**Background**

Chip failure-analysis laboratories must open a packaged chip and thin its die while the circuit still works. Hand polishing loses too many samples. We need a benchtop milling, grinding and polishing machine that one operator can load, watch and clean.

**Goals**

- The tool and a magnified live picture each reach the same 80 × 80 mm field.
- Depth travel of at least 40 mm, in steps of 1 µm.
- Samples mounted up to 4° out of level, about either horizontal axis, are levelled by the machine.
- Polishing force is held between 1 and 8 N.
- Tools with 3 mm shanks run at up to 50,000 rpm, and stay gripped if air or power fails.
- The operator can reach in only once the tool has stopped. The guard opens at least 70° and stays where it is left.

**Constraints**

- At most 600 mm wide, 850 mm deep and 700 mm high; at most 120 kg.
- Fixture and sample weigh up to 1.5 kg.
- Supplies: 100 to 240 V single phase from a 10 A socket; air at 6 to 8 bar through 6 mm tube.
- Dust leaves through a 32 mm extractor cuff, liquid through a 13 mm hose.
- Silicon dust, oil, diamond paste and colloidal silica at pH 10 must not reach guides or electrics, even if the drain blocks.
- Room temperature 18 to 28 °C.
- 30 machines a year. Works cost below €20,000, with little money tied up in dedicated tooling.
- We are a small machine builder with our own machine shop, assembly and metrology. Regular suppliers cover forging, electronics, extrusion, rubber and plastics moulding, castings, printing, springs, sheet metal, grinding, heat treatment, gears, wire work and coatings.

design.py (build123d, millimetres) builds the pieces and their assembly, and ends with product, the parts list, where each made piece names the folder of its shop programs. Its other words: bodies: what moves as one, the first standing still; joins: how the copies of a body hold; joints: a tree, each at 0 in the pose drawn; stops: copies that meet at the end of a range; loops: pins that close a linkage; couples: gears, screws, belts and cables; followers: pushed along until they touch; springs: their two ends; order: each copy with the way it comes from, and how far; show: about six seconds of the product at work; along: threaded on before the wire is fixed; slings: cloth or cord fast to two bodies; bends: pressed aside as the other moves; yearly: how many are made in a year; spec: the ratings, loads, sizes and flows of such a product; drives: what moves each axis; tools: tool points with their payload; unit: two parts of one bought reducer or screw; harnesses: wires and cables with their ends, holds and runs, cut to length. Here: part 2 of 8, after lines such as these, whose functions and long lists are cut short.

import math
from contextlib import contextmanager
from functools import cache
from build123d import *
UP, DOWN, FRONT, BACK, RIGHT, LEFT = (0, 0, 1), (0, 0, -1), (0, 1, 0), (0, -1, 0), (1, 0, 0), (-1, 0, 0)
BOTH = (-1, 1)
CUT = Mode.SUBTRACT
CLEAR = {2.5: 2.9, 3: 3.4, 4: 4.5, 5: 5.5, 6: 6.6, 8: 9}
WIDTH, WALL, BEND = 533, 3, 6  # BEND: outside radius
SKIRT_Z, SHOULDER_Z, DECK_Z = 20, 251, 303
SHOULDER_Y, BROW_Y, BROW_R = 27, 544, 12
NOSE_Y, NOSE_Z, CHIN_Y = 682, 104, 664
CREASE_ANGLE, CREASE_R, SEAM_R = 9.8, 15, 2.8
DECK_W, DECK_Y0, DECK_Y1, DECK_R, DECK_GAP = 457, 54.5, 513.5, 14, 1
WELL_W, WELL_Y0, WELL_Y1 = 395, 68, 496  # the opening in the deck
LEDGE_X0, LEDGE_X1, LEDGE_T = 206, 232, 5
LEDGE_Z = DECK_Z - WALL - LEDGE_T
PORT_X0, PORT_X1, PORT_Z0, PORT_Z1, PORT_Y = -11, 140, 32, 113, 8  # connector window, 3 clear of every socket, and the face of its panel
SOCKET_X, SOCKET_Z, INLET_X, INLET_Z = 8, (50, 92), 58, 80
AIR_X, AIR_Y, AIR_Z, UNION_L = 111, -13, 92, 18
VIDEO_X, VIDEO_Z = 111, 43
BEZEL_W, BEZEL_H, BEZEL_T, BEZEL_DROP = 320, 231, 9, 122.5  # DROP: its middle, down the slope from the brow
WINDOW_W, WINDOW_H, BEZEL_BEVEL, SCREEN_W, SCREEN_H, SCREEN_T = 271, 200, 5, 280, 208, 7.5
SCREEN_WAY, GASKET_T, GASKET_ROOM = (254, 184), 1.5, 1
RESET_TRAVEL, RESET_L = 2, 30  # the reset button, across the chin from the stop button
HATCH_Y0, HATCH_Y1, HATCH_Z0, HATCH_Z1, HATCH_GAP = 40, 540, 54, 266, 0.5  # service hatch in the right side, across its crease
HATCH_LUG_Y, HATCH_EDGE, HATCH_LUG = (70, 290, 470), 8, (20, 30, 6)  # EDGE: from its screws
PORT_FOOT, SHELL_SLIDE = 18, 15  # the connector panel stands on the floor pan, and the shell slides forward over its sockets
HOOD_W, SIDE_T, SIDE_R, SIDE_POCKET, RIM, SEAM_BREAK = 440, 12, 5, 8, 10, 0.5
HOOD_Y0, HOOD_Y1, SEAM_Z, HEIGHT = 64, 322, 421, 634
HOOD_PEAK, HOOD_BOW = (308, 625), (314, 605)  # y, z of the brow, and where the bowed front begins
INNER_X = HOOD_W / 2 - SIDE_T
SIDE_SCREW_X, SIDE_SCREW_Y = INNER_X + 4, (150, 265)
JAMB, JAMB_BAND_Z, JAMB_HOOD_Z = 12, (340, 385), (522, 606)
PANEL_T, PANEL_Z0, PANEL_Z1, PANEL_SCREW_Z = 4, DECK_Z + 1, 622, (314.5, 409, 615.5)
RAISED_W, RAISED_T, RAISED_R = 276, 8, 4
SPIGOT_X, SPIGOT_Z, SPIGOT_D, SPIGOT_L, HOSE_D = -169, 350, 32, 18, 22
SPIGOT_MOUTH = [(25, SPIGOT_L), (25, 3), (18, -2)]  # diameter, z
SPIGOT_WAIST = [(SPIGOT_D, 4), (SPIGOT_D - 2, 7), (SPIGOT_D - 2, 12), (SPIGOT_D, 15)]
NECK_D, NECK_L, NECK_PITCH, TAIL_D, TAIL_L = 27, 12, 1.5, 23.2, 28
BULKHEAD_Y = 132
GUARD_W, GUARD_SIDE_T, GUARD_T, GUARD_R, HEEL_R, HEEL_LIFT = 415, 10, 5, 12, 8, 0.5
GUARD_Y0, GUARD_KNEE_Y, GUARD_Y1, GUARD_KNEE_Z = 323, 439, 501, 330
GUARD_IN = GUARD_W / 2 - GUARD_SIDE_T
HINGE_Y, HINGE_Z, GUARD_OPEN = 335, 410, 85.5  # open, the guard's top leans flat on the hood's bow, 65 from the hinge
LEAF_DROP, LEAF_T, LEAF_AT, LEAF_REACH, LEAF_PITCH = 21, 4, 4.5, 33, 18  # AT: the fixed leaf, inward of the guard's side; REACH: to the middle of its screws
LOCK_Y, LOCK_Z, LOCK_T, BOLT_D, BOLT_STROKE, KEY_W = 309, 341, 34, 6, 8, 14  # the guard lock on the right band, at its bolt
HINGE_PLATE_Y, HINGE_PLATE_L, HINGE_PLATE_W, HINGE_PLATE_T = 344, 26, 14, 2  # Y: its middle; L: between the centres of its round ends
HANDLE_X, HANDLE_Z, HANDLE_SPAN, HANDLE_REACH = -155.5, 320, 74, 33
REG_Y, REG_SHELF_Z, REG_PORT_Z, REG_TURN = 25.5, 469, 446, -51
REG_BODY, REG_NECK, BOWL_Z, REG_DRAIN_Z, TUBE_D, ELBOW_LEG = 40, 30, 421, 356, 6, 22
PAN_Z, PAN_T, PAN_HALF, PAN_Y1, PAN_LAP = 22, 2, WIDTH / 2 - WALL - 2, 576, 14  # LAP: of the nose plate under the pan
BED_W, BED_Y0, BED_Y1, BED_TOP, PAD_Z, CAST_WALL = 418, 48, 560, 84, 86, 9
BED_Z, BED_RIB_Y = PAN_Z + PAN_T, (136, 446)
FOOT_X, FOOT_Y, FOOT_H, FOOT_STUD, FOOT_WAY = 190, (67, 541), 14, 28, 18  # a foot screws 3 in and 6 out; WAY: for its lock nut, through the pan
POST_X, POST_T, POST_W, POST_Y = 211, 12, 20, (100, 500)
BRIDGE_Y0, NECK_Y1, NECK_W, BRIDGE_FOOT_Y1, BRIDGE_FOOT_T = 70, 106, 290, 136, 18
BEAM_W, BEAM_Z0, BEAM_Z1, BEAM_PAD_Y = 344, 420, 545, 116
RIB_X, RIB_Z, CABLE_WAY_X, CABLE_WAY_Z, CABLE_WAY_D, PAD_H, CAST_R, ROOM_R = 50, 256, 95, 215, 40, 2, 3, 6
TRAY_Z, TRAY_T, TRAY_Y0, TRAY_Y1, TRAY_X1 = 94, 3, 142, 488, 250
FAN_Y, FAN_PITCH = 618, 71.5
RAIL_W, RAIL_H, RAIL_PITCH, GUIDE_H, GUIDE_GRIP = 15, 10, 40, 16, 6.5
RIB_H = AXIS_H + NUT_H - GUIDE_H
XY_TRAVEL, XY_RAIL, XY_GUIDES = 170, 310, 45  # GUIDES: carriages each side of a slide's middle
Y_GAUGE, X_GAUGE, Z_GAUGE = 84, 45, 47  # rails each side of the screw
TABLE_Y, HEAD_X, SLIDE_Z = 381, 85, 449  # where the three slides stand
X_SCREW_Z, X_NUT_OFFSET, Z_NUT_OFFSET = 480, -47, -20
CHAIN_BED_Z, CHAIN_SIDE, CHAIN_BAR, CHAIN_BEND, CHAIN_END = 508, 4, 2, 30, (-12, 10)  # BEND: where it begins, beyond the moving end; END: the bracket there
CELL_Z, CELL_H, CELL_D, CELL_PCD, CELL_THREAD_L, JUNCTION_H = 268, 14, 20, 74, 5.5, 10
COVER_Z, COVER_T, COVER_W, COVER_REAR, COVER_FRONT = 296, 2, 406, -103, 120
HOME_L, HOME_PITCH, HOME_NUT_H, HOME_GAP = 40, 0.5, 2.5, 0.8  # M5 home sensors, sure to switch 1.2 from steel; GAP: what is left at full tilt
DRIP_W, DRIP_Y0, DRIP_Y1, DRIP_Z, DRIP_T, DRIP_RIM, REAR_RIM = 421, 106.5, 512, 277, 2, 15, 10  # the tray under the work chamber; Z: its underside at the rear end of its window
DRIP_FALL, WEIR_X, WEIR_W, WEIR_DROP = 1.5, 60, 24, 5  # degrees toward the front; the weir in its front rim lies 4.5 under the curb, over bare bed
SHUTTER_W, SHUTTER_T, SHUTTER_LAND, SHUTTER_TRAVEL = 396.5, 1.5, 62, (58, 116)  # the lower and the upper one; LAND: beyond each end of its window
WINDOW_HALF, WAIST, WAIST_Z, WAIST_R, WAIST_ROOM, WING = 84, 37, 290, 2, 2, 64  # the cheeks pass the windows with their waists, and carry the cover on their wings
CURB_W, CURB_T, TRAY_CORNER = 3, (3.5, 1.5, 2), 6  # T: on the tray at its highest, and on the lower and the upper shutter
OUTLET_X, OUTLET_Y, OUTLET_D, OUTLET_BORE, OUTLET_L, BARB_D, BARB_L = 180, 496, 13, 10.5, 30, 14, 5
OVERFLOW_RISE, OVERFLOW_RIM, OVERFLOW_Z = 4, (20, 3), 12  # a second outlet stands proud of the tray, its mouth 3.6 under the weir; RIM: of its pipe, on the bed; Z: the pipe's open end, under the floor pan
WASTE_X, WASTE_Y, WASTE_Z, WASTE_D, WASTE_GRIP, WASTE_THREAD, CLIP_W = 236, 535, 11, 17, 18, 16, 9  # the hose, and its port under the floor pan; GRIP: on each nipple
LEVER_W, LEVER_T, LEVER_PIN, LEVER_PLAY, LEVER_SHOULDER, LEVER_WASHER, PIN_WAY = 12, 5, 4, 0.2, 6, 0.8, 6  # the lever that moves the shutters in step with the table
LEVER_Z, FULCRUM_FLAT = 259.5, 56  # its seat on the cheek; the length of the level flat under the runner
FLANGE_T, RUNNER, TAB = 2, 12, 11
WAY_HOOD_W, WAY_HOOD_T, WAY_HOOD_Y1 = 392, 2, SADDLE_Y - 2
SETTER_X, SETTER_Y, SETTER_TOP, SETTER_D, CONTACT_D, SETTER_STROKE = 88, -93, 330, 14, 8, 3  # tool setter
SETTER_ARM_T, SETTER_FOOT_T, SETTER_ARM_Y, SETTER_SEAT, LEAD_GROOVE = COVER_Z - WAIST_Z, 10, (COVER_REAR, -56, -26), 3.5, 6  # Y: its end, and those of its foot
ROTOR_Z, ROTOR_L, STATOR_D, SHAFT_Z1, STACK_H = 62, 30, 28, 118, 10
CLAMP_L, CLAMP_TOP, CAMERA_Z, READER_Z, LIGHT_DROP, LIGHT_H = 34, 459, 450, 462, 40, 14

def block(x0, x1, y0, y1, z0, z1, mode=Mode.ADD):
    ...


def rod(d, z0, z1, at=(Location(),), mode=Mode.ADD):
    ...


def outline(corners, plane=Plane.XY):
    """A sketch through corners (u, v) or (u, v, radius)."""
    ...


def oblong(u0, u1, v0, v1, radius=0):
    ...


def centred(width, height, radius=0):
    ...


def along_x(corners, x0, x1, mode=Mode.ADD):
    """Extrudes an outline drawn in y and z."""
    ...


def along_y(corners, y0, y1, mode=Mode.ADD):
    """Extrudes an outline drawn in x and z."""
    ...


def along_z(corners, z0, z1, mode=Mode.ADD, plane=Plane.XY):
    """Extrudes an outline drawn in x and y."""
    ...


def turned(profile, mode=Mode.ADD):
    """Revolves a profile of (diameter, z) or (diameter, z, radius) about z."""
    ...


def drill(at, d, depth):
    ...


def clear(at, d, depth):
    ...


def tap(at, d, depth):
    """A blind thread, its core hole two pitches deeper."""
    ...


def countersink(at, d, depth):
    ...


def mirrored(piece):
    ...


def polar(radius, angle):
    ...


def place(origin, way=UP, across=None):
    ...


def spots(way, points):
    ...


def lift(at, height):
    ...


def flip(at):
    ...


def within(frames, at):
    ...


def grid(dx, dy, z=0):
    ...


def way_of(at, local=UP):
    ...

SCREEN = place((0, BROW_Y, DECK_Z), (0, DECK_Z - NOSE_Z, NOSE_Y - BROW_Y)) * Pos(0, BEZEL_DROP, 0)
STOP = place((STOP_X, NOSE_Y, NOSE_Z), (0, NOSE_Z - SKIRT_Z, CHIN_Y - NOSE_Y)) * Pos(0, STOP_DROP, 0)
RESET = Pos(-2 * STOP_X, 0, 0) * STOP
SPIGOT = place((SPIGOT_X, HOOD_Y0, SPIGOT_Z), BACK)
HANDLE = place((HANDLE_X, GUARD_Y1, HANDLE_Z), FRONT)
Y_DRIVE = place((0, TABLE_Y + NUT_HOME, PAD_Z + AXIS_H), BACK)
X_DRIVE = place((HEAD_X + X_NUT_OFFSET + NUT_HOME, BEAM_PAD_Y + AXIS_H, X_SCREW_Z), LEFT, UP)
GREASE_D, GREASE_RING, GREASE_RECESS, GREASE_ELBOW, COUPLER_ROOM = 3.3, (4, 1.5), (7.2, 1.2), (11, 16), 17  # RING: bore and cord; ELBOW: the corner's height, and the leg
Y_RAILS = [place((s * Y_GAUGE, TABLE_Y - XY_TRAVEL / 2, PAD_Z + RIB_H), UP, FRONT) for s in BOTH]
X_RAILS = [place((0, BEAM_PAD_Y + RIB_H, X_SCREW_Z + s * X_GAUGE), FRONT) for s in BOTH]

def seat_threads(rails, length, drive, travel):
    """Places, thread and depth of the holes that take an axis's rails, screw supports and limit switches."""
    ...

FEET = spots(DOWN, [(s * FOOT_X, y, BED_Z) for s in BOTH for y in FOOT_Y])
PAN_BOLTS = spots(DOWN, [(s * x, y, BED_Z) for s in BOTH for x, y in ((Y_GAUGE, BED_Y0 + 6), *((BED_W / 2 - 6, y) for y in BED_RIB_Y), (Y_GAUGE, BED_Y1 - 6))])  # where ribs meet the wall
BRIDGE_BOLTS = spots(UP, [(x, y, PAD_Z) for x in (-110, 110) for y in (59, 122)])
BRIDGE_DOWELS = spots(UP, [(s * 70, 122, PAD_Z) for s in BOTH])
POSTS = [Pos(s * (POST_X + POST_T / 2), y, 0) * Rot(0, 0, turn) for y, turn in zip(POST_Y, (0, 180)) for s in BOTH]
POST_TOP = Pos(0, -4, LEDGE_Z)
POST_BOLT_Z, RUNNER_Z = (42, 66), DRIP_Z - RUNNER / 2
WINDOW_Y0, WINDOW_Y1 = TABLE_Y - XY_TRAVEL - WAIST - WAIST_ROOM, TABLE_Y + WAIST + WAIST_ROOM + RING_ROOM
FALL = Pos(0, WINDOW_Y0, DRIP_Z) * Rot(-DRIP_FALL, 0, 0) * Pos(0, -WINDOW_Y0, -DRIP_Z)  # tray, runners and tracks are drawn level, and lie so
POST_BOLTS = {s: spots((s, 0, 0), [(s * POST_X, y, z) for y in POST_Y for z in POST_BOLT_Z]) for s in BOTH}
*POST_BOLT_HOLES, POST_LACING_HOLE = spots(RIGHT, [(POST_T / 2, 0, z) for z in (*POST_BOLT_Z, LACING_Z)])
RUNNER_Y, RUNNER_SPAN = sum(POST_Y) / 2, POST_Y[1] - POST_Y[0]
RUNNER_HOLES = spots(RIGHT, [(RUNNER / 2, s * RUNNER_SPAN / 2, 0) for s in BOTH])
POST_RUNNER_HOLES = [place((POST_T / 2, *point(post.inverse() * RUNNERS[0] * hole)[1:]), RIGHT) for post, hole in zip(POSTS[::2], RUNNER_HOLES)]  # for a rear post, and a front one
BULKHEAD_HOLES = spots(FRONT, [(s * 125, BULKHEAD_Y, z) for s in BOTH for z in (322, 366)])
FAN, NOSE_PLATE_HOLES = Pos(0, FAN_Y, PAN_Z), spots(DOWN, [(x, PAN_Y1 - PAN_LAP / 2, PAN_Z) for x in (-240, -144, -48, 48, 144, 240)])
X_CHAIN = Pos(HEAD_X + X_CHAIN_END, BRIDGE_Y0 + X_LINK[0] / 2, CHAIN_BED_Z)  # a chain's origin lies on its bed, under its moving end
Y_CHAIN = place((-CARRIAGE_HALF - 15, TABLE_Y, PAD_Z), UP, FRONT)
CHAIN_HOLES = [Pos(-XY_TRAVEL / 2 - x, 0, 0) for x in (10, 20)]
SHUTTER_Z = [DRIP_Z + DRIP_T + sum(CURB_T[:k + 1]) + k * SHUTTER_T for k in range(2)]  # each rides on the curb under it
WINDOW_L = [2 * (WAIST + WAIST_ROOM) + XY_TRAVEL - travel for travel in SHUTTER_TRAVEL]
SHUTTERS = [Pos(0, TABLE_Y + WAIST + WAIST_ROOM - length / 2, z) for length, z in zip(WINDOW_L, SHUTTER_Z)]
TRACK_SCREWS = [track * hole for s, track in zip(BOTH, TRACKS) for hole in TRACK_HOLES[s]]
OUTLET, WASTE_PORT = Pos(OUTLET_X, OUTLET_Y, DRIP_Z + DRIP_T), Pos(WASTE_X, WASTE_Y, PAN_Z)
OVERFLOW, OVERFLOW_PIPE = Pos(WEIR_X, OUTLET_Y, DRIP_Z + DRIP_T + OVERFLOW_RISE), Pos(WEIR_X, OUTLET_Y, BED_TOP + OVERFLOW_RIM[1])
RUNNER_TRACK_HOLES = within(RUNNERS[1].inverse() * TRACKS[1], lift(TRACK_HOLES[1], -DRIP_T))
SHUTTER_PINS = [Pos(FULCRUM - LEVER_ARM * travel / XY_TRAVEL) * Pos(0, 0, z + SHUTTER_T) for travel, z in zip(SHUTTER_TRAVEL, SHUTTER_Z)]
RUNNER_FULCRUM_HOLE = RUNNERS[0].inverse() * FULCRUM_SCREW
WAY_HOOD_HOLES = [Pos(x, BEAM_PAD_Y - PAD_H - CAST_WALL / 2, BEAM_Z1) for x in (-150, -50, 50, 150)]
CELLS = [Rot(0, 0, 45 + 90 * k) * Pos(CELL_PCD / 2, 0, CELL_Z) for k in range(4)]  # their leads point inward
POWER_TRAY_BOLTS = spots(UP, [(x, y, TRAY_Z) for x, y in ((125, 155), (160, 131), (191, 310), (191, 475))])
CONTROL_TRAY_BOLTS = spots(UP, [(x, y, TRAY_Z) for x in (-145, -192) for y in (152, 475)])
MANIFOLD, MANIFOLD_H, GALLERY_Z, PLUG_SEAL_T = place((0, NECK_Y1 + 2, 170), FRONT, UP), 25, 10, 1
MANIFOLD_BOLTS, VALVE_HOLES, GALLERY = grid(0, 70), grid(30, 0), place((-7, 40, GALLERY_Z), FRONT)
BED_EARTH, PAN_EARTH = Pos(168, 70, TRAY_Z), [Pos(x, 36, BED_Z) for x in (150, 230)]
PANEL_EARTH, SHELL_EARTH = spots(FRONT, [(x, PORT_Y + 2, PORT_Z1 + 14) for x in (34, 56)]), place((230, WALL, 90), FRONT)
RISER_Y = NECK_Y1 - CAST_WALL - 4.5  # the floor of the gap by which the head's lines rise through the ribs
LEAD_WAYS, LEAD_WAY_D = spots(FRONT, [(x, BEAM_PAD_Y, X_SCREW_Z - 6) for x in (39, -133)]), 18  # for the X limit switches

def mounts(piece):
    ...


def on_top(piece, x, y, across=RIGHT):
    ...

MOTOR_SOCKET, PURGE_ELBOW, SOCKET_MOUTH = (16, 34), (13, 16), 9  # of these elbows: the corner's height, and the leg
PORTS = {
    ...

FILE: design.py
    **{f"{name} usb": (*on_top("Computer", -7, y), "USB-A", 0, 0) for name, y in (("board", -58), ("camera", -45), ("lower", -32), ("upper", -19), ("touch", 38))},
    "computer video": (*on_top("Computer", -7, 6, FRONT), "D-sub", 15, 0), "computer hdmi": (*on_top("Computer", -7, 51), "HDMI", 0, 0),
    "computer supply": (*on_top("Computer", 10, 64), "pluggable 3.81", 2, 3.81),
    "screen supply": ("Touch screen", place((-100, 0, -16), DOWN), "pluggable 3.81", 2, 3.81), "screen usb": ("Touch screen", place((-125, -40, -9), LEFT), "USB-A", 0, 0),
    "screen hdmi": ("Touch screen", place((-125, -18, -10), LEFT), "HDMI", 0, 0),
    "data socket": ("Data socket", place((-11, 0, -19), LEFT), "lead", 0, 0), "video socket": ("Video socket", place((0, 0, -12), DOWN), "lead", 0, 0),
    "stop": ("Stop contacts", place((0, -19, -38), BACK), "ferrule", 4, 7), "reset": ("Reset switch", place((0, 0, -RESET_L), DOWN), "spade 4.8", 2, 10),
    "guard lock": ("Guard lock", place((-34, -4, 5), LEFT), "lead", 0, 0),
    "fan": ("Fan", place((-45, -25, 20), LEFT), "JST PH", 2, 2), "limit": ("Limit switch", place((-5, 0, 3.5), LEFT), "lead", 0, 0),
    "motor": ("Axis motor", place((-27, 0, -33), LEFT), "JST XH", 4, 2.5), "encoder": ("Axis motor", place((-19, 0, -49), LEFT), "JST GH", 4, 1.25),
    "actuator": ("Tilt actuator", place((0, -19, -40), BACK), "JST PH", 4, 2), "load cell": ("Load cell", place((-CELL_D / 2, 0, JUNCTION_H / 2), LEFT), "lead", 0, 0),
    "junction": ("Cell junction", place((0, 0, 0), DOWN), "lead", 0, 0),
    **{f"junction {name}": ("Cell junction", cell * place(((CELL_D - CELL_PCD) / 2, 0, JUNCTION_H / 2 - CELL_Z), RIGHT), "solder", 0, 1.2) for name, cell in zip("abcd", CELLS)},
    "home": ("Home sensor", place((0, 0, -HOME_L), DOWN), "lead", 0, 0), "tool setter": ("Tool setter", place((0, SETTER_D / 2, SETTER_SEAT / 2), FRONT), "lead", 0, 0),
    "read head": ("Read head", place((0, -18, 7), BACK), "lead", 0, 0), "camera socket": ("Camera", Pos(0, 0, 40), "micro USB", 0, 0),
    "ring light": ("Ring light", place((-25, 0, -LIGHT_DROP - LIGHT_H / 2), LEFT), "lead", 0, 0),
    "valve": ("Air valve", place((19, 0, 17), RIGHT), "lead", 0, 0), "pressure switch": ("Pressure switch", place((8, 0, 18), RIGHT), "lead", 0, 0),
    "spindle socket": ("Spindle socket", place((MOTOR_SOCKET[1], 0, MOTOR_SOCKET[0]), RIGHT), "M12 power 5", 0, 0),
    "socket pins": ("Spindle socket", place((MOTOR_SOCKET[1] - SOCKET_MOUTH - 2, 0, MOTOR_SOCKET[0]), LEFT), "solder", 0, 1.6),
    "stator": ("Spindle winding", place((9, 0, ROTOR_Z + ROTOR_L), UP, FRONT), "lead", 0, 0),
    "purge": ("Purge elbow", place((PURGE_ELBOW[1], 0, PURGE_ELBOW[0]), RIGHT), "fitting", 0, 0),
    "grease": ("Grease elbow", place((GREASE_ELBOW[1], 0, GREASE_ELBOW[0]), RIGHT), "fitting", 0, 0),
    "fitting": ("Fitting M5 for 4", Pos(0, 0, 16), "fitting", 0, 0), "manifold inlet": ("Fitting M5 for 6", Pos(0, 0, 17), "fitting", 0, 0),
    "elbow": ("Plug-in elbow", place((ELBOW_LEG, 0, 0), RIGHT), "fitting", 0, 0),
}
MOUTHS_OF = {"pluggable 3.81": (1, 11.2, 6), "pluggable 5.08": (0.4, 15.2, 8), "JST XH": (2.5, 5.9, 5), "JST PH": (2, 4.7, 4.5), "JST GH": (1.4, 4.4, 3),
             "USB-A": (12.5, 5.1, 12), "micro USB": (6.9, 1.9, 6), "HDMI": (14, 4.6, 9), "D-sub": (25.3, 5.6, 6)}  # width beyond its ways, height, depth

# The motion board's sockets, from J1 on: kind, place, and the nets of the pins
STEPPERS = ["X", "Y", "Z", "PITCH", "ROLL"]
BOARD_SOCKETS = {
    "supply": ("Phoenix", (43, -50), "+24V_IN GND SAFE DRIVES UNLOCK"), "usb": ("USB-B", (-26, 66), "VBUS D- D+ GND GND"), "link": ("PH", (-8, -73), "RS485_A RS485_B GND"),
    "steps": ("PHD", (10, 72), " ".join(f"+5V {axis}_STEP {axis}_DIR {axis}_FREE" for axis in STEPPERS)),
    **{f"{axis.lower()} encoder": ("PH", (-44, y), f"+5V GND {axis}_A {axis}_B") for axis, y in (("X", 6), ("Z", 22), ("Y", 38))},
    "scale": ("PH", (-44, -12), "+5V GND SCALE_A+ SCALE_A- SCALE_B+ SCALE_B-"), "cell": ("PH", (-44, -42), "EXCITE GND CELL+ CELL-"),
    **{f"{axis.lower()} limits": ("PH", (44, y), f"+24V GND {axis}_HOME +24V GND {axis}_END") for axis, y in (("X", 20), ("Z", 38), ("Y", 56))},
    "air": ("PH", (44, 2), "+24V PURGE +24V COLLET +24V PRESSURE"), "light": ("PH", (44, -14), "+24V LIGHT"), "cooling": ("PH", (44, -26), "+24V FAN"),
    "stage": ("PH", (16, -73), "+24V GND PITCH_HOME +24V GND ROLL_HOME +24V SETTER"),
}


def socket_reference(name):
    return f"J{list(BOARD_SOCKETS).index(name) + 1}"


# Covers
PORT_HOLES = [Pos(x, PORT_Y + PORT_FOOT - 6, BED_Z) for x in (PORT_X0 - 5, 85, PORT_X1 + 5)]
SOCKETS = spots(BACK, [(SOCKET_X, PORT_Y, z) for z in SOCKET_Z])
INLET, AIR_PORT, VIDEO = spots(BACK, [(INLET_X, PORT_Y, INLET_Z), (AIR_X, PORT_Y, AIR_Z), (VIDEO_X, PORT_Y, VIDEO_Z)])
INLET_HOLES, VIDEO_HOLES = grid(40, 0), grid(25, 0)
BEZEL_HOLES = flip([Pos(s * 148, y, 0) for s in BOTH for y in (-90, 0, 90)])
PANEL_HOLES = spots(BACK, [(s * (INNER_X - JAMB / 2), HOOD_Y0, z) for s in BOTH for z in PANEL_SCREW_Z])
REG_HOLES = spots(BACK, [(s * 17, HOOD_Y0 - RAISED_T, REG_SHELF_Z - 11) for s in BOTH])
REG_IN, REG_OUT, REG_GAUGE = [place((x * REG_BODY / 2, y * REG_BODY / 2, REG_PORT_Z), (x, y, 0)) for x, y in ((0, -1), (0, 1), (1, 0))]
REG_DRAIN = place((0, 0, REG_DRAIN_Z), DOWN)
JAMB_Y, HINGE_BLOCK_H = HOOD_Y0 + PANEL_T + JAMB / 2, INNER_X - GUARD_IN + LEAF_AT
JAMB_SIDE_HOLES = spots(RIGHT, [(JAMB / 2, 0, z) for z in JAMB_BAND_Z + JAMB_HOOD_Z])
JAMB_PANEL_HOLES = spots(BACK, [(0, -JAMB / 2, z) for z in PANEL_SCREW_Z])
HINGE_BLOCK_HOLES = grid(LEAF_PITCH, 0, HINGE_BLOCK_H)
GUARD_LOCK, GUARD_KEY = spots(LEFT, [(INNER_X, LOCK_Y, LOCK_Z), (GUARD_IN, HINGE_Y, LOCK_Z)])
LOCK_HOLES = [Pos(-6, s * 27, 0) for s in BOTH]


def side_screws(side, z, way):
    return spots(way, [(side * SIDE_SCREW_X, y, z) for y in SIDE_SCREW_Y])


def inner_holes(side, points, x=INNER_X):
    """Places (y, z) on the inner face of a side plate."""
    return spots((-side, 0, 0), [(side * x, y, z) for y, z in points])


LEAF_POINTS, ARM_POINTS = [(HINGE_Y - LEAF_REACH + s * LEAF_PITCH / 2, HINGE_Z - LEAF_DROP) for s in BOTH], [(HINGE_Y + y, HINGE_Z) for y in (10, 24)]
HINGE_PLATE_HOLES = [Pos(y - HINGE_Y, 0, 0) for y, _ in ARM_POINTS]


# ---------------------------------------------------------------- base shell
def inset(corners, t):
    """The open line of corners moved by t to its right, its radii made smaller to suit; the ends stay square."""
    points = [Vector(*c[:2]) for c in corners]
    normals = [(b - a).normalized().cross(Vector(UP)) for a, b in zip(points, points[1:])]
    moved = [p + (m + n) * (t / (1 + m.dot(n))) for p, m, n in zip(points, normals[:1] + normals, normals + normals[-1:])]
    return [(p.X, p.Y, c[2] - t if len(c) == 3 else 0) for p, c in zip(moved, corners)]


def folded(corners, t):
    """The section of a sheet whose outside runs clockwise through corners."""
    return corners + inset(corners, t)[::-1]


BASE_PROFILE = [(0, SKIRT_Z), (0, SHOULDER_Z, BEND), (SHOULDER_Y, DECK_Z, BEND), (BROW_Y, DECK_Z, BROW_R), (NOSE_Y, NOSE_Z, BEND), (CHIN_Y, SKIRT_Z)]
CREASE = Plane((0, 0, SHOULDER_Z), RIGHT, (0, -NOSE_Y, SHOULDER_Z - NOSE_Z))  # square to the line on which the sides fold
SIDE_SECTION = [(-WIDTH / 2, -300), (-WIDTH / 2, 0, CREASE_R), (-WIDTH / 2 + 250 * math.tan(math.radians(CREASE_ANGLE)), 250)]


def make_base_wrap():
    """Rear wall, shoulder, top, sloping front and chin, folded from one blank."""
    inner = inset(SIDE_SECTION, WALL)
    with BuildPart() as form:
        along_x(BASE_PROFILE, -WIDTH / 2, WIDTH / 2)
        extrude(outline(inner + [(-u, v, r) for u, v, r in inner[::-1]], CREASE), 2 * NOSE_Y, both=True, mode=Mode.INTERSECT)
    with BuildPart() as wrap:
        thicken([f for f in form.faces() if abs(f.normal_at().X) < 0.1 and f.center().Z > SKIRT_Z + 1], -WALL)
        half = DECK_W / 2 + DECK_GAP
        along_z(oblong(-half, half, DECK_Y0 - DECK_GAP, DECK_Y1 + DECK_GAP, DECK_R + DECK_GAP), DECK_Z - WALL, DECK_Z, CUT)
        along_y(oblong(PORT_X0, PORT_X1, PORT_Z0, PORT_Z1, 2), 0, WALL, CUT)
        along_z(centred(*SCREEN_WAY, 3), -WALL, 0, CUT, Plane(SCREEN))
        clear(within(SCREEN, flip(BEZEL_HOLES)), 3, WALL)
        drill([STOP, RESET], 22.3, WALL)  # IEC 60947-5-1, 22 mm
    return wrap.part


@cache
def make_left_base_side():
    with BuildPart() as side:
        along_x(BASE_PROFILE, -WIDTH / 2, 0)
        extrude(outline(SIDE_SECTION + [(0, 250), (0, -300)], CREASE), 2 * NOSE_Y, both=True, mode=Mode.INTERSECT)
        skin = [f for f in side.faces() if f.normal_at().X < -0.9]
        edges = [e for f in skin for e in f.edges()]
        fillet([e for e in edges if edges.count(e) == 1 and e.center().Z > SKIRT_Z + 1], SEAM_R)  # the corner weld, dressed round
        extrude(outline(inset(SIDE_SECTION, WALL) + [(1, 250), (1, -300)], CREASE), 2 * NOSE_Y, both=True, mode=CUT)
    return side.part


HATCH_WAY = way_of(Rot(0, -CREASE_ANGLE / 2, 0), RIGHT)  # the hatch comes out midway between its two faces


def lean(y, z):
    """How far the side stands in from the full width."""
    return max(CREASE.to_local_coords(Vector(0, y, z)).Y, 0) * math.tan(math.radians(CREASE_ANGLE))


def hatch_opening(gap, mode):
    corners = oblong(HATCH_Y0 + gap, HATCH_Y1 - gap, HATCH_Z0 + gap, HATCH_Z1 - gap, 8 - gap)
    extrude(outline([(y, z + lean(y, z) * HATCH_WAY[2], r) for y, z, r in corners], Plane.YZ.offset(WIDTH / 2)), 40, dir=HATCH_WAY, both=True, mode=mode)


def above_crease(y, z):
    """A place on the inner face of the right side, behind the point y, z of its outside."""
    inward = -Plane(CREASE.location * Rot(0, 0, CREASE_ANGLE)).x_dir
    return place((WIDTH / 2 - lean(y, z), y, z), tuple(inward), Vector(UP).cross(inward)) * Pos(0, 0, WALL)


# On the inner face of the side, each with its y toward the hatch's edge
HATCH_ROWS = [place((WIDTH / 2 - WALL, y, HATCH_Z0 + HATCH_EDGE), LEFT, FRONT) for y in HATCH_LUG_Y], [above_crease(y, HATCH_Z1 - HATCH_EDGE) for y in HATCH_LUG_Y]
HATCH_HOLES = HATCH_ROWS[0] + HATCH_ROWS[1]


def make_right_base_side():
    with BuildPart() as side:
        add(mirrored(make_left_base_side()))
        hatch_opening(0, CUT)
    return side.part


def make_service_hatch():
    """Opens on the whole power tray with its plugs, fuses and screws, and on the Y grease nipple. The control tray is served through the screen's opening"""
    with BuildPart() as hatch:
        add(mirrored(make_left_base_side()))
        hatch_opening(HATCH_GAP, Mode.INTERSECT)
        countersink(lift(flip(HATCH_HOLES), WALL), 4, WALL)
    return hatch.part


def make_shell_lug():
    """Welded inside the shell, for a screw of the hatch or the earth wire"""
    width, length, t = HATCH_LUG
    with BuildPart() as lug:
        block(-width / 2, width / 2, -HATCH_EDGE, length - HATCH_EDGE, 0, t)
        drill([Pos(0, 0, t)], 4, t)
    return lug.part


def make_left_ledge():
    """Welded under the top: it stands on two posts and carries the deck"""
    with BuildPart() as ledge:
        block(-LEDGE_X1, -LEDGE_X0, DECK_Y0 - 10, DECK_Y1 + 14, LEDGE_Z, LEDGE_Z + LEDGE_T)
        countersink(lift(within(POSTS[::2], [POST_TOP]), LEDGE_T), 5, LEDGE_T)
        drill(side_screws(-1, LEDGE_Z + LEDGE_T, UP), 4, LEDGE_T)
    return ledge.part


def make_right_ledge():
    return mirrored(make_left_ledge())


def make_connector_frame():
    """Lines the window, and closes against the connector panel."""
    with BuildPart() as frame:
        along_y(oblong(PORT_X0 - 12, PORT_X1 + 12, PORT_Z0 - 5, PORT_Z1 + 8, 3), WALL, PORT_Y)
        along_y(oblong(PORT_X0, PORT_X1, PORT_Z0, PORT_Z1, 2), WALL, PORT_Y, CUT)
    return frame.part


def make_connector_panel():
    with BuildPart() as panel:
        along_x(folded([(PORT_Y + PORT_FOOT, BED_Z), (PORT_Y, BED_Z, 4), (PORT_Y, PORT_Z1 + 22)], 2), PORT_X0 - 12, PORT_X1 + 12)
        clear(flip(PORT_HOLES), 4, 2)
        drill(PANEL_EARTH, 4, 2)
        drill(SOCKETS, 22.3, 2)
        drill([AIR_PORT], 14.3, 2)
        along_z(oblong(-13.75, 13.75, -23.75, 23.75, 1), -2, 0, CUT, Plane(INLET))  # IEC 60320 C14 with switch and fuse
        along_z(oblong(-9, 9, -5, 5, 1), -2, 0, CUT, Plane(VIDEO))
        drill(within(INLET, INLET_HOLES) + within(VIDEO, VIDEO_HOLES), 3, 2)
    return panel.part


def make_deck():
    with BuildPart() as deck:
        along_z(oblong(-DECK_W / 2, DECK_W / 2, DECK_Y0, DECK_Y1, DECK_R), DECK_Z - WALL, DECK_Z)
        along_z(oblong(-WELL_W / 2, WELL_W / 2, WELL_Y0, WELL_Y1, 3), DECK_Z - WALL, DECK_Z, CUT)
        clear(side_screws(-1, DECK_Z, UP) + side_screws(1, DECK_Z, UP), 4, WALL)
    return deck.part


def make_screen_bezel():
    with BuildPart() as bezel:
        along_z(centred(BEZEL_W, BEZEL_H), 0, BEZEL_T)
        chamfer(bezel.edges().group_by(Axis.Z)[-1], BEZEL_BEVEL)
        along_z(centred(WINDOW_W, WINDOW_H, 2), 0, BEZEL_T, CUT)
        along_z(centred(SCREEN_W + 0.4, SCREEN_H + 0.4, 3.5), 0, SCREEN_T, CUT)
        tap(BEZEL_HOLES, 3, 6)
    return bezel.part


def make_screen_gasket():
    """Beds the screen on the shell and presses it against the bezel's lip"""
    with BuildPart() as gasket:
        along_z(centred(SCREEN_W, SCREEN_H, 3.5), 0, GASKET_T)
        along_z(centred(*SCREEN_WAY, 3), 0, GASKET_T, CUT)
    return gasket.part


# ---------------------------------------------------------------- band, hood, rear panel
def make_left_band():
    with BuildPart() as band:
        along_z([(-INNER_X, HOOD_Y0), (-INNER_X, HOOD_Y1), (-HOOD_W / 2, HOOD_Y1, SIDE_R), (-HOOD_W / 2, HOOD_Y0, SIDE_R)], DECK_Z, SEAM_Z)
        along_y([(-HOOD_W / 2, SEAM_Z - SEAM_BREAK), (-HOOD_W / 2, SEAM_Z), (SEAM_BREAK - HOOD_W / 2, SEAM_Z)], HOOD_Y0, HOOD_Y1, CUT)
        along_x(oblong(HOOD_Y0 + 22, HOOD_Y1 - 36, DECK_Z + RIM, SEAM_Z - RIM, 8), -INNER_X - SIDE_POCKET, -INNER_X, CUT)
        clear(side_screws(-1, DECK_Z, DOWN) + side_screws(-1, SEAM_Z, UP), 4, RIM)
        tap(inner_holes(-1, [(JAMB_Y, z) for z in JAMB_BAND_Z]), 4, 7.5)
        tap(inner_holes(-1, LEAF_POINTS), 4, 7.5)
    return band.part


def make_right_band():
    with BuildPart() as band:
        add(mirrored(make_left_band()))
        tap(within(GUARD_LOCK, LOCK_HOLES), 4, 7.5)
    return band.part


def hood_profile(t, x):
    """The hood's side view at x, t inside its skin and open below."""
    with BuildSketch(mode=Mode.PRIVATE) as sketch:
        with BuildLine():
            Polyline((HOOD_Y1, SEAM_Z), (HOOD_Y1 - 4, SEAM_Z - 20), (HOOD_Y0, SEAM_Z - 20), (HOOD_Y0, HEIGHT), HOOD_PEAK, HOOD_BOW)
            TangentArc(HOOD_BOW, (HOOD_Y1, SEAM_Z), tangent=Vector(HOOD_BOW) - Vector(HOOD_PEAK))
        make_face()
        fillet(sketch.vertices().sort_by(Axis.Y)[-2:], BEND)
        if t:
            offset(amount=-t)
        split(bisect_by=Plane((0, SEAM_Z, 0), z_dir=FRONT))
    return Plane.YZ.offset(x) * sketch.sketch


def make_hood_wrap():
    """Rear lip, top and bowed front."""
    with BuildPart() as wrap:
        extrude(hood_profile(0, 0), INNER_X, both=True)
        extrude(hood_profile(WALL, 0), INNER_X, both=True, mode=CUT)
        block(-INNER_X, INNER_X, HOOD_Y0, HOOD_Y0 + WALL, SEAM_Z, PANEL_Z1 + 0.5, CUT)
        along_x([(HOOD_Y1, SEAM_Z), (HOOD_Y1 - 5, SEAM_Z), (HOOD_Y1 - 5, SEAM_Z + 1.1)], -INNER_X, INNER_X, CUT)  # the cut edge is square to the sheet
    return wrap.part


@cache
def make_left_hood_side():
    with BuildPart() as side:
        extrude(hood_profile(0, -INNER_X), SIDE_T, dir=LEFT)
        fillet([e for e in side.faces().sort_by(Axis.X)[0].edges() if e.center().Z > SEAM_Z + 1], SIDE_R)
        along_x(oblong(HOOD_Y0 + 22, HOOD_Y1 - 20, SEAM_Z + 18, HEIGHT - 22, 8), -INNER_X - SIDE_POCKET, -INNER_X, CUT)
        tap(side_screws(-1, SEAM_Z, DOWN), 4, 12)
        tap(inner_holes(-1, [(JAMB_Y, z) for z in JAMB_HOOD_Z]), 4, 7.5)
    return side.part


def make_right_hood_side():
    return mirrored(make_left_hood_side())


def make_jamb():
    """Ties band and hood together, and takes the rear panel's screws"""
    with BuildPart() as jamb:
        block(-JAMB / 2, JAMB / 2, -JAMB / 2, JAMB / 2, PANEL_Z0, PANEL_Z1 + 2)
        clear(JAMB_SIDE_HOLES, 4, JAMB)
        drill(JAMB_PANEL_HOLES, 5, JAMB)
    return jamb.part


def make_rear_panel():
    with BuildPart() as panel:
        along_y(oblong(0.2 - INNER_X, INNER_X - 0.2, PANEL_Z0, PANEL_Z1, 2), HOOD_Y0, HOOD_Y0 + PANEL_T)
        along_y(oblong(12 - RAISED_W / 2, RAISED_W / 2 - 12, PANEL_Z0 + 14, PANEL_Z1 - 14, 6), HOOD_Y0, HOOD_Y0 + PANEL_T, CUT)
        countersink(PANEL_HOLES, 5, PANEL_T)
        drill([SPIGOT], NECK_D + 0.3, PANEL_T)
    return panel.part


def make_raised_centre():
    with BuildPart() as centre:
        along_y(oblong(-RAISED_W / 2, RAISED_W / 2, PANEL_Z0, PANEL_Z1 - 0.5, 5), HOOD_Y0 - RAISED_T, HOOD_Y0)
        fillet(centre.faces().sort_by(Axis.Y)[0].edges(), RAISED_R)
        along_y(oblong(6 - RAISED_W / 2, RAISED_W / 2 - 6, PANEL_Z0 + 6, PANEL_Z1 - 6, 8), HOOD_Y0 - RAISED_T + WALL, HOOD_Y0, CUT)
        drill(REG_HOLES, 4, WALL)
    return centre.part


def make_vacuum_spigot():
    """Takes a 32 mm extractor cuff; M27 x 1.5 through the panel, and a tail over which the suction hose is stretched."""
    with BuildPart() as spigot:
        turned([(SPIGOT_D - 1, SPIGOT_L), (SPIGOT_D, SPIGOT_L - 0.5), *SPIGOT_WAIST[::-1], (SPIGOT_D, 0), (NECK_D, 0), (NECK_D, 1 - NECK_L), (NECK_D - 2, -NECK_L), (TAIL_D, -NECK_L),
                (TAIL_D, 4 - TAIL_L), (HOSE_D - 0.5, -TAIL_L), (SPIGOT_MOUTH[-1][0], -TAIL_L), *SPIGOT_MOUTH[::-1]])
    return spigot.part


def make_bulkhead():
    """Rear wall of the work chamber, with the suction port and a gate for the tool setter; its flange closes the X ways from below"""
    with BuildPart() as wall:
        along_x(folded([(BULKHEAD_Y, DECK_Z + 0.5), (BULKHEAD_Y, BEAM_Z0 - 4, 4), (WAY_HOOD_Y1, BEAM_Z0 - 4)], 2), 1 - INNER_X, INNER_X - 1)
        along_y(oblong(SETTER_X - 10, SETTER_X + 10, COVER_Z, SETTER_TOP + 4, 4), BULKHEAD_Y, BULKHEAD_Y + 2, CUT)
        clear(flip(BULKHEAD_HOLES), 4, 2)
        drill([place((SPIGOT_X, BULKHEAD_Y, SPIGOT_Z), BACK)], HOSE_D + 6.4, 2)
    return wall.part


def make_regulator_bracket():
    back = HOOD_Y0 - RAISED_T
    with BuildPart() as bracket:
        along_x(folded([(0, REG_SHELF_Z), (back, REG_SHELF_Z, 4), (back, REG_SHELF_Z - 26)], 2), -26, 26)
        with BuildSketch(Plane.XY.offset(REG_SHELF_Z)):
            with BuildLine():
                x, y = polar(22, -10)
                Polyline((x, REG_Y + y), (26, back - 10), (26, back), (-26, back), (-26, back - 10), (-x, REG_Y + y))
                ThreePointArc((-x, REG_Y + y), (0, REG_Y - 22), (x, REG_Y + y))
            make_face()
        extrude(amount=26, dir=DOWN, mode=Mode.INTERSECT)
        fillet(bracket.edges().filter_by(Axis.Y).group_by(Axis.Z)[0], 2)
        drill([Pos(0, REG_Y, REG_SHELF_Z)], REG_NECK + 0.5, 2)
        with BuildSketch(*[Plane(hole) for hole in REG_HOLES]):
            SlotCenterToCenter(6, CLEAR[4])
        extrude(amount=2, mode=CUT)
    return bracket.part


# ---------------------------------------------------------------- guard
GUARD_PROFILE = [(GUARD_Y0, SEAM_Z - 0.5), (GUARD_KNEE_Y, SEAM_Z - 0.5, GUARD_R), (GUARD_Y1, GUARD_KNEE_Z, GUARD_R), (GUARD_Y1, DECK_Z)]


def make_guard_front():
    with BuildPart() as front:
        along_x(folded(GUARD_PROFILE, GUARD_T), -GUARD_IN, GUARD_IN)
        clear(within(HANDLE, grid(HANDLE_SPAN, 0)), 4, GUARD_T)
    return front.part


def make_left_guard_side():
    with BuildPart() as side:
        along_x(GUARD_PROFILE + [(GUARD_KNEE_Y, DECK_Z), (GUARD_Y0, DECK_Z + HEEL_LIFT, HEEL_R)], -GUARD_W / 2, -GUARD_IN)
        clear(inner_holes(-1, ARM_POINTS, GUARD_IN), 3, GUARD_SIDE_T)
    return side.part


def make_right_guard_side():
    with BuildPart() as side:
        add(mirrored(make_left_guard_side()))
        clear(within(GUARD_KEY, HINGE_PLATE_HOLES), 3, GUARD_SIDE_T)
    return side.part


def make_hinge_plate():
    """Lies outside on the guard, and takes the screws of a hinge's arm or of the lock's key."""
    with BuildPart() as plate:
        with BuildSketch(), Locations((HINGE_PLATE_Y - HINGE_Y, 0)):
            SlotCenterToCenter(HINGE_PLATE_L, HINGE_PLATE_W)
        extrude(amount=-HINGE_PLATE_T)
        drill(HINGE_PLATE_HOLES, 3, HINGE_PLATE_T)
    return plate.part


def make_hinge_block():
    with BuildPart() as spacer:
        block(-15, 15, -7.5, 7.5, 0, HINGE_BLOCK_H)
        clear(HINGE_BLOCK_HOLES, 4, HINGE_BLOCK_H)
    return spacer.part


# ---------------------------------------------------------------- frame
LIFTING_HOLES = [Pos(s * 175, y, BED_TOP) for s in BOTH for y in (110, 505)]  # for M10 eye bolts

CLAMPING_HOLES = spots(FRONT, [(s * 36, NECK_Y1, z) for s in BOTH for z in (122, 385)])  # they hold the bridge on the mill's table
BED_THREADS = [*seat_threads(Y_RAILS, XY_RAIL, Y_DRIVE, XY_TRAVEL), (FEET, 8, 22), (PAN_BOLTS, 5, 12), (BRIDGE_BOLTS, 8, 16), (LIFTING_HOLES, 10, 27),
               (POST_BOLTS[-1] + POST_BOLTS[1], 6, 14), (POWER_TRAY_BOLTS + CONTROL_TRAY_BOLTS, 5, 11), (within(Y_CHAIN, CHAIN_HOLES) + mounts("Bed"), 3, 7),
               ([BED_EARTH], 4, 8)]
BRIDGE_THREADS = [*seat_threads(X_RAILS, XY_RAIL, X_DRIVE, XY_TRAVEL), (BULKHEAD_HOLES, 4, 10), (within(MANIFOLD, MANIFOLD_BOLTS), 4, 13),
                  (within(X_CHAIN, CHAIN_HOLES) + WAY_HOOD_HOLES + mounts("Bridge"), 3, 7)]
DOWEL_D, DOWEL_SLIP, DOWEL_DEPTH, SHOULDER_H = 7.98, 8.02, 11, 3  # the 8 m6 dowels are pressed into the bed


def blend(part, axis, at):
    """Fillets the roots of all that stands on the flat face at that place along axis."""
    face = max(part.faces().filter_by(axis).filter_by_position(axis, at - 0.01, at + 0.01), key=lambda f: f.area)
    fillet([edge for wire in face.inner_wires() for edge in wire.edges()], CAST_R)


def rail_ribs(rails):
    for rail in rails:
        along_z(oblong(-XY_RAIL / 2 - 2, XY_RAIL / 2 + 2, -11, 11, 4), -RIB_H - PAD_H, 0, plane=Plane(rail))
    rail_shoulder(rails[0], XY_RAIL)


def bed_casting():
    """Ribbed and open below, with pads to be machined and two ribs for the Y rails."""
    half, middle, ceiling = BED_W / 2, TABLE_Y - XY_TRAVEL / 2, BED_TOP - CAST_WALL
    ribs_x = [CAST_WALL / 2 - half, -Y_GAUGE, Y_GAUGE, half - CAST_WALL / 2]
    ribs_y = [BED_Y0 + CAST_WALL / 2, BED_RIB_Y[0], middle, BED_RIB_Y[1], BED_Y1 - CAST_WALL / 2]
    with BuildPart() as bed:
        along_z(oblong(-half, half, BED_Y0, BED_Y1, 16), BED_Z, BED_TOP)
        fillet(bed.edges().group_by(Axis.Z)[-1], CAST_R)
        with BuildSketch(Plane.XY.offset(BED_Z)) as rooms:
            for x0, x1 in zip(ribs_x, ribs_x[1:]):
                for y0, y1 in zip(ribs_y, ribs_y[1:]):
                    add(outline(oblong(x0 + CAST_WALL / 2, x1 - CAST_WALL / 2, y0 + CAST_WALL / 2, y1 - CAST_WALL / 2)))
            with Locations(*[(s * FOOT_X, y) for s in BOTH for y in FOOT_Y]):
                Rectangle(24, 24, mode=CUT)
            fillet(rooms.vertices(), ROOM_R)
        extrude(amount=ceiling - BED_Z, mode=CUT)
        fillet(bed.edges().filter_by_position(Axis.Z, ceiling - 0.1, ceiling + 0.1), ROOM_R)
        for boss in BRIDGE_BOLTS + BRIDGE_DOWELS + LIFTING_HOLES:
            with Locations((boss.position.X, boss.position.Y, ceiling - 8)):
                Cone(9, 10.5, 18)
        rod(18, BED_TOP - TRAY_Z, 0, POWER_TRAY_BOLTS + CONTROL_TRAY_BOLTS + [BED_EARTH])
        rail_ribs(Y_RAILS)
        blend(bed, Axis.Z, BED_TOP)
        block(-NECK_W / 2, NECK_W / 2, BED_Y0, BRIDGE_FOOT_Y1, BED_TOP - CAST_R, PAD_Z)
        along_z(oblong(-32, 32, middle - 126, middle + 190, 4), BED_TOP, PAD_Z)
        along_z(oblong(-115, 60, -13, 13, 4), -PAD_H, 0, plane=Plane(Y_CHAIN))
        for s in BOTH:
            for y in POST_Y:
                block(s * (half - 1), s * POST_X, y - POST_W / 2 - 2, y + POST_W / 2 + 2, POST_BOLT_Z[0] - 12, BED_TOP - 4)
    return bed.part


def make_bed():
    with BuildPart() as bed:
        add(bed_casting())
        for thread in BED_THREADS:
            tap(*thread)
        drill(BRIDGE_DOWELS, DOWEL_D, DOWEL_DEPTH)
        drill(BRIDGE_DOWELS, 7.8, DOWEL_DEPTH + 1)
        drill([OVERFLOW_PIPE], OUTLET_D + 0.2, OVERFLOW_RIM[1] + CAST_WALL + 1)
    return bed.part


def rail_shoulder(rail, length):
    """The datum edge against which the first rail of a pair is set."""
    along_z(oblong(4 - length / 2, length / 2 - 4, RAIL_W / 2, 11), 0, SHOULDER_H, plane=Plane(rail))


def bridge_casting():
    """A wall on a foot, ribbed behind, which widens into the beam for the X rails; the drag chain lies on a ledge behind the beam."""
    half, foot, face = NECK_W / 2, PAD_Z + BRIDGE_FOOT_T - PAD_H, BEAM_PAD_Y - PAD_H
    bays = [(foot + 8, RIB_Z, NECK_Y1, half), (RIB_Z + CAST_WALL, BEAM_Z0, NECK_Y1, half), (BEAM_Z0 + CAST_WALL, CHAIN_BED_Z - 11, face, BEAM_W / 2)]
    with BuildPart() as bridge:
        along_x([(BED_Y0 + 3, PAD_Z), (BED_Y0, PAD_Z + 3), (BED_Y0, foot, 2), (BRIDGE_Y0, foot, CAST_R), (BRIDGE_Y0, BEAM_Z0), (face, BEAM_Z0), (NECK_Y1, BEAM_Z0 - 16, 10), (NECK_Y1, foot, 5),
                 (BRIDGE_FOOT_Y1, foot), (BRIDGE_FOOT_Y1, PAD_Z)], -half, half)
        along_y(oblong(-BEAM_W / 2, BEAM_W / 2, BEAM_Z0, CHAIN_BED_Z, 8), BRIDGE_Y0, face)
        along_y(oblong(-BEAM_W / 2, BEAM_W / 2, BEAM_Z0, BEAM_Z1, 8), face - CAST_WALL, face)
        rail_ribs(X_RAILS)
        blend(bridge, Axis.Y, face)
        rod(16, NECK_Y1 - BULKHEAD_Y, 0, BULKHEAD_HOLES)
        blend(bridge, Axis.Y, NECK_Y1)
        for z0, z1, front, edge in bays:
            for x0, x1 in ((CAST_WALL - edge, -RIB_X - CAST_WALL), (-RIB_X, RIB_X), (RIB_X + CAST_WALL, edge - CAST_WALL)):
                with BuildPart(mode=CUT) as pocket:
                    along_y(oblong(x0, x1, z0, z1, ROOM_R), BRIDGE_Y0, front - CAST_WALL)
                    fillet(pocket.faces().sort_by(Axis.Y)[-1].edges(), ROOM_R)
        for x in (-half, -RIB_X - CAST_WALL, RIB_X, half - CAST_WALL):
            along_x([(NECK_Y1, foot), (NECK_Y1, RIB_Z + CAST_WALL), (BRIDGE_FOOT_Y1, foot)], x, x + CAST_WALL)
        along_y(oblong(2 - BEAM_W / 2, half, X_SCREW_Z - 30, X_SCREW_Z + 30, 4), face, BEAM_PAD_Y)
        along_z(oblong(-21, 21, -41, 41, 4), -PAD_H, 0, plane=Plane(MANIFOLD))
        rod(15, 0, BRIDGE_FOOT_T, BRIDGE_BOLTS)
        drill(spots(FRONT, [(s * CABLE_WAY_X, NECK_Y1, CABLE_WAY_Z) for s in (-1, 0, 1)]), CABLE_WAY_D, CAST_WALL)  # cable ways, which also take the sling
        along_z(oblong(-CABLE_WAY_X - 31, 25 - CABLE_WAY_X, BED_Y0, RISER_Y, 5), RIB_Z - 5, CHAIN_BED_Z, CUT)
    return bridge.part


def make_bridge():
    with BuildPart() as bridge:
        add(bridge_casting())
        for thread in BRIDGE_THREADS:
            tap(*thread)
        clear(flip(BRIDGE_BOLTS), 8, BRIDGE_FOOT_T)
        clear(CLAMPING_HOLES, 6, CAST_WALL)
        drill(LEAD_WAYS, LEAD_WAY_D, CAST_WALL + PAD_H + 4)
        drill(flip(BRIDGE_DOWELS), DOWEL_SLIP, BRIDGE_FOOT_T)
    return bridge.part


def make_floor_pan():
    with BuildPart() as pan:
        along_y(folded([(PAN_HALF, PAN_Z + 16), (PAN_HALF, PAN_Z, 2 * PAN_T), (-PAN_HALF, PAN_Z, 2 * PAN_T), (-PAN_HALF, PAN_Z + 16)], PAN_T), WALL + 2, PAN_Y1)
        drill(lift(FEET, PAN_T), FOOT_WAY, PAN_T)
        clear(lift(PAN_BOLTS, PAN_T), 5, PAN_T)
        drill(NOSE_PLATE_HOLES + PORT_HOLES + PAN_EARTH, 4, PAN_T)
        drill(flip([WASTE_PORT]), WASTE_THREAD + 0.5, PAN_T)
        drill([Pos(WEIR_X, OUTLET_Y, BED_Z)], OUTLET_D + 1, PAN_T)  # the overflow pipe
        with BuildSketch(Plane.XY.offset(PAN_Z)), Locations(*[(s * 235, 150 + 12 * k) for s in BOTH for k in range(10)]):
            SlotOverall(30, 6)
        extrude(amount=PAN_T, mode=CUT)
    return pan.part


def make_nose_plate():
    """Closes the floor under the screen and carries the fan. With the nose over the bench's edge it comes off, and a hand reaches the plugs of screen and buttons."""
    with BuildPart() as plate:
        along_z(oblong(-PAN_HALF, PAN_HALF, PAN_Y1 - PAN_LAP, CHIN_Y - WALL - 1, 3), PAN_Z - PAN_T, PAN_Z)
        clear(flip(NOSE_PLATE_HOLES), 4, PAN_T)
        drill(within(FAN, grid(FAN_PITCH, FAN_PITCH)), 4, PAN_T)
        with BuildSketch(Plane(FAN)), GridLocations(9, 0, 7, 1):
            SlotOverall(66, 6, rotation=90)
        extrude(amount=-PAN_T, mode=CUT)
    return plate.part


def make_post():
    """Carries the shell's ledge, a runner and a lacing bar."""
    with BuildPart() as post:
        block(-POST_T / 2, POST_T / 2, -POST_W / 2, POST_W / 2, POST_BOLT_Z[0] - 12, LEDGE_Z)
        clear(POST_BOLT_HOLES, 6, POST_T)
        drill([POST_LACING_HOLE, *POST_RUNNER_HOLES], 4, POST_T)
        tap([POST_TOP], 5, 13)
    return post.part


def make_runner():
    """Ties two posts, and carries the drip tray and a track down their slope; the lever's fulcrum stands on a level flat."""
    with BuildPart() as runner:
        Box(RUNNER, RUNNER_SPAN + POST_W, RUNNER)
        along_z(oblong(-FULCRUM_FLAT / 2, FULCRUM_FLAT / 2, 0, RUNNER, 4), -RUNNER, RUNNER, CUT, Plane(RUNNER_FULCRUM_HOLE * place((0, 0, 0), RIGHT)))
        clear(RUNNER_HOLES, 4, RUNNER)
        drill(RUNNER_TRACK_HOLES + [RUNNER_FULCRUM_HOLE], 3, RUNNER)
    return runner.part


def pin_way(pin, length):
    """Middle, width and length of the slot in which a shutter's pin runs back from its place."""
    return (pin.position.X, pin.position.Y - length / 2), PIN_WAY, length + PIN_WAY


# The openings of the tray and of the lower shutter, the window first
TRAY_WAYS = [((0, (WINDOW_Y0 + WINDOW_Y1) / 2), 2 * WINDOW_HALF, WINDOW_Y1 - WINDOW_Y0), *map(pin_way, SHUTTER_PINS, SHUTTER_TRAVEL)]
SHUTTER_WAYS = [((0, 0), 2 * WINDOW_HALF, WINDOW_L[0]), pin_way(SHUTTERS[0].inverse() * SHUTTER_PINS[1], SHUTTER_TRAVEL[1] - SHUTTER_TRAVEL[0])]


def openings(ways, margin=0, mode=Mode.ADD):
    for middle, width, length in ways:
        with Locations(middle):
            RectangleRounded(width + 2 * margin, length + 2 * margin, min(6, width / 3) + margin, mode=mode)


def curb(ways, t):
    """A raised edge round every opening of a shutter, bonded on all round; a web joins its rings."""
    with BuildPart() as edge:
        with BuildSketch():
            openings(ways, CURB_W)
            for (x, y), _, _ in ways[1:]:
                with Locations((x / 2, y)):
                    Rectangle(-x, 2 * CURB_W)
            openings(ways, mode=CUT)
        extrude(amount=t)
    return edge.part


def make_tray_curb():
    """A nylon island round window and slots, bedded on the sloping tray in polyurethane. The lower shutter glides on its level top, and shuts the slots."""
    (x, y), _, length = TRAY_WAYS[1]
    with BuildPart() as island:
        with BuildSketch(Plane.XY.offset(SHUTTER_Z[0])):
            openings(TRAY_WAYS[:1], CURB_W)
            flank = [(-WINDOW_HALF, TRAY_WAYS[2][2] / 2 + 2 * CURB_W, 0), (TRAY_WAYS[2][0][0] - PIN_WAY, TRAY_WAYS[2][2] / 2 + 2 * CURB_W, 6), (x - 1.5 * PIN_WAY, length / 2 + CURB_W, 6)]
            add(outline([(u + 6 * (not r), y + s * v, r) for s in BOTH for u, v, r in flank[::s]]))
            openings(TRAY_WAYS, mode=CUT)
        extrude(amount=-DRIP_RIM)
        split(bisect_by=Plane(FALL * Pos(0, 0, DRIP_Z + DRIP_T)))
    return island.part


def make_shutter_curb():
    """Slideway liner on the lower shutter, right over the tray's curb; the upper shutter glides on it."""
    return curb(SHUTTER_WAYS, CURB_T[1])


def make_upper_curb():
    """Inside the felt skirt, it keeps what gets past from the upper shutter's window."""
    return curb([((0, 0), 2 * WINDOW_HALF, WINDOW_L[1])], CURB_T[2])


def make_drip_tray():
    """The floor of the work chamber, folded up on four sides and welded tight at its corners; what runs off the shutters flows round the curb and down to the outlet."""
    half, bend, relief, rim = DRIP_W / 2, 2 * DRIP_T, TRAY_CORNER, DRIP_Z + DRIP_RIM
    with BuildPart() as tray:
        along_y(folded([(half, rim), (half, DRIP_Z, bend), (-half, DRIP_Z, bend), (-half, rim)], DRIP_T), DRIP_Y0 + relief, DRIP_Y1 - relief)
        along_x(folded([(DRIP_Y1, rim), (DRIP_Y1, DRIP_Z, bend), (DRIP_Y0, DRIP_Z, bend), (DRIP_Y0, DRIP_Z + REAR_RIM)], DRIP_T), relief - half, half - relief)
        along_y(oblong(WEIR_X - WEIR_W / 2, WEIR_X + WEIR_W / 2, rim - WEIR_DROP, rim + WEIR_DROP, 2), DRIP_Y1 - DRIP_T, DRIP_Y1, CUT)
        with BuildSketch(Plane.XY.offset(DRIP_Z)):
            openings(TRAY_WAYS)
        extrude(amount=DRIP_T, mode=CUT)
        drill([OUTLET, *lift([OVERFLOW], -OVERFLOW_RISE)], OUTLET_D, DRIP_T)
        clear(within(FALL.inverse(), TRACK_SCREWS), 3, DRIP_T)
    return tray.part


def make_tray_corner():
    return make_box(TRAY_CORNER, TRAY_CORNER, 0, DRIP_RIM)


BARB = [(OUTLET_D - 1, OUTLET_L), (BARB_D, OUTLET_L - BARB_L + 2), (OUTLET_D, OUTLET_L - BARB_L), (OUTLET_D, 0)]  # a hose nipple: diameter, and length from its root


def make_tray_outlet():
    return make_turned([(OUTLET_BORE, 0), (OUTLET_BORE, -OUTLET_L), *[(d, -z) for d, z in BARB]])
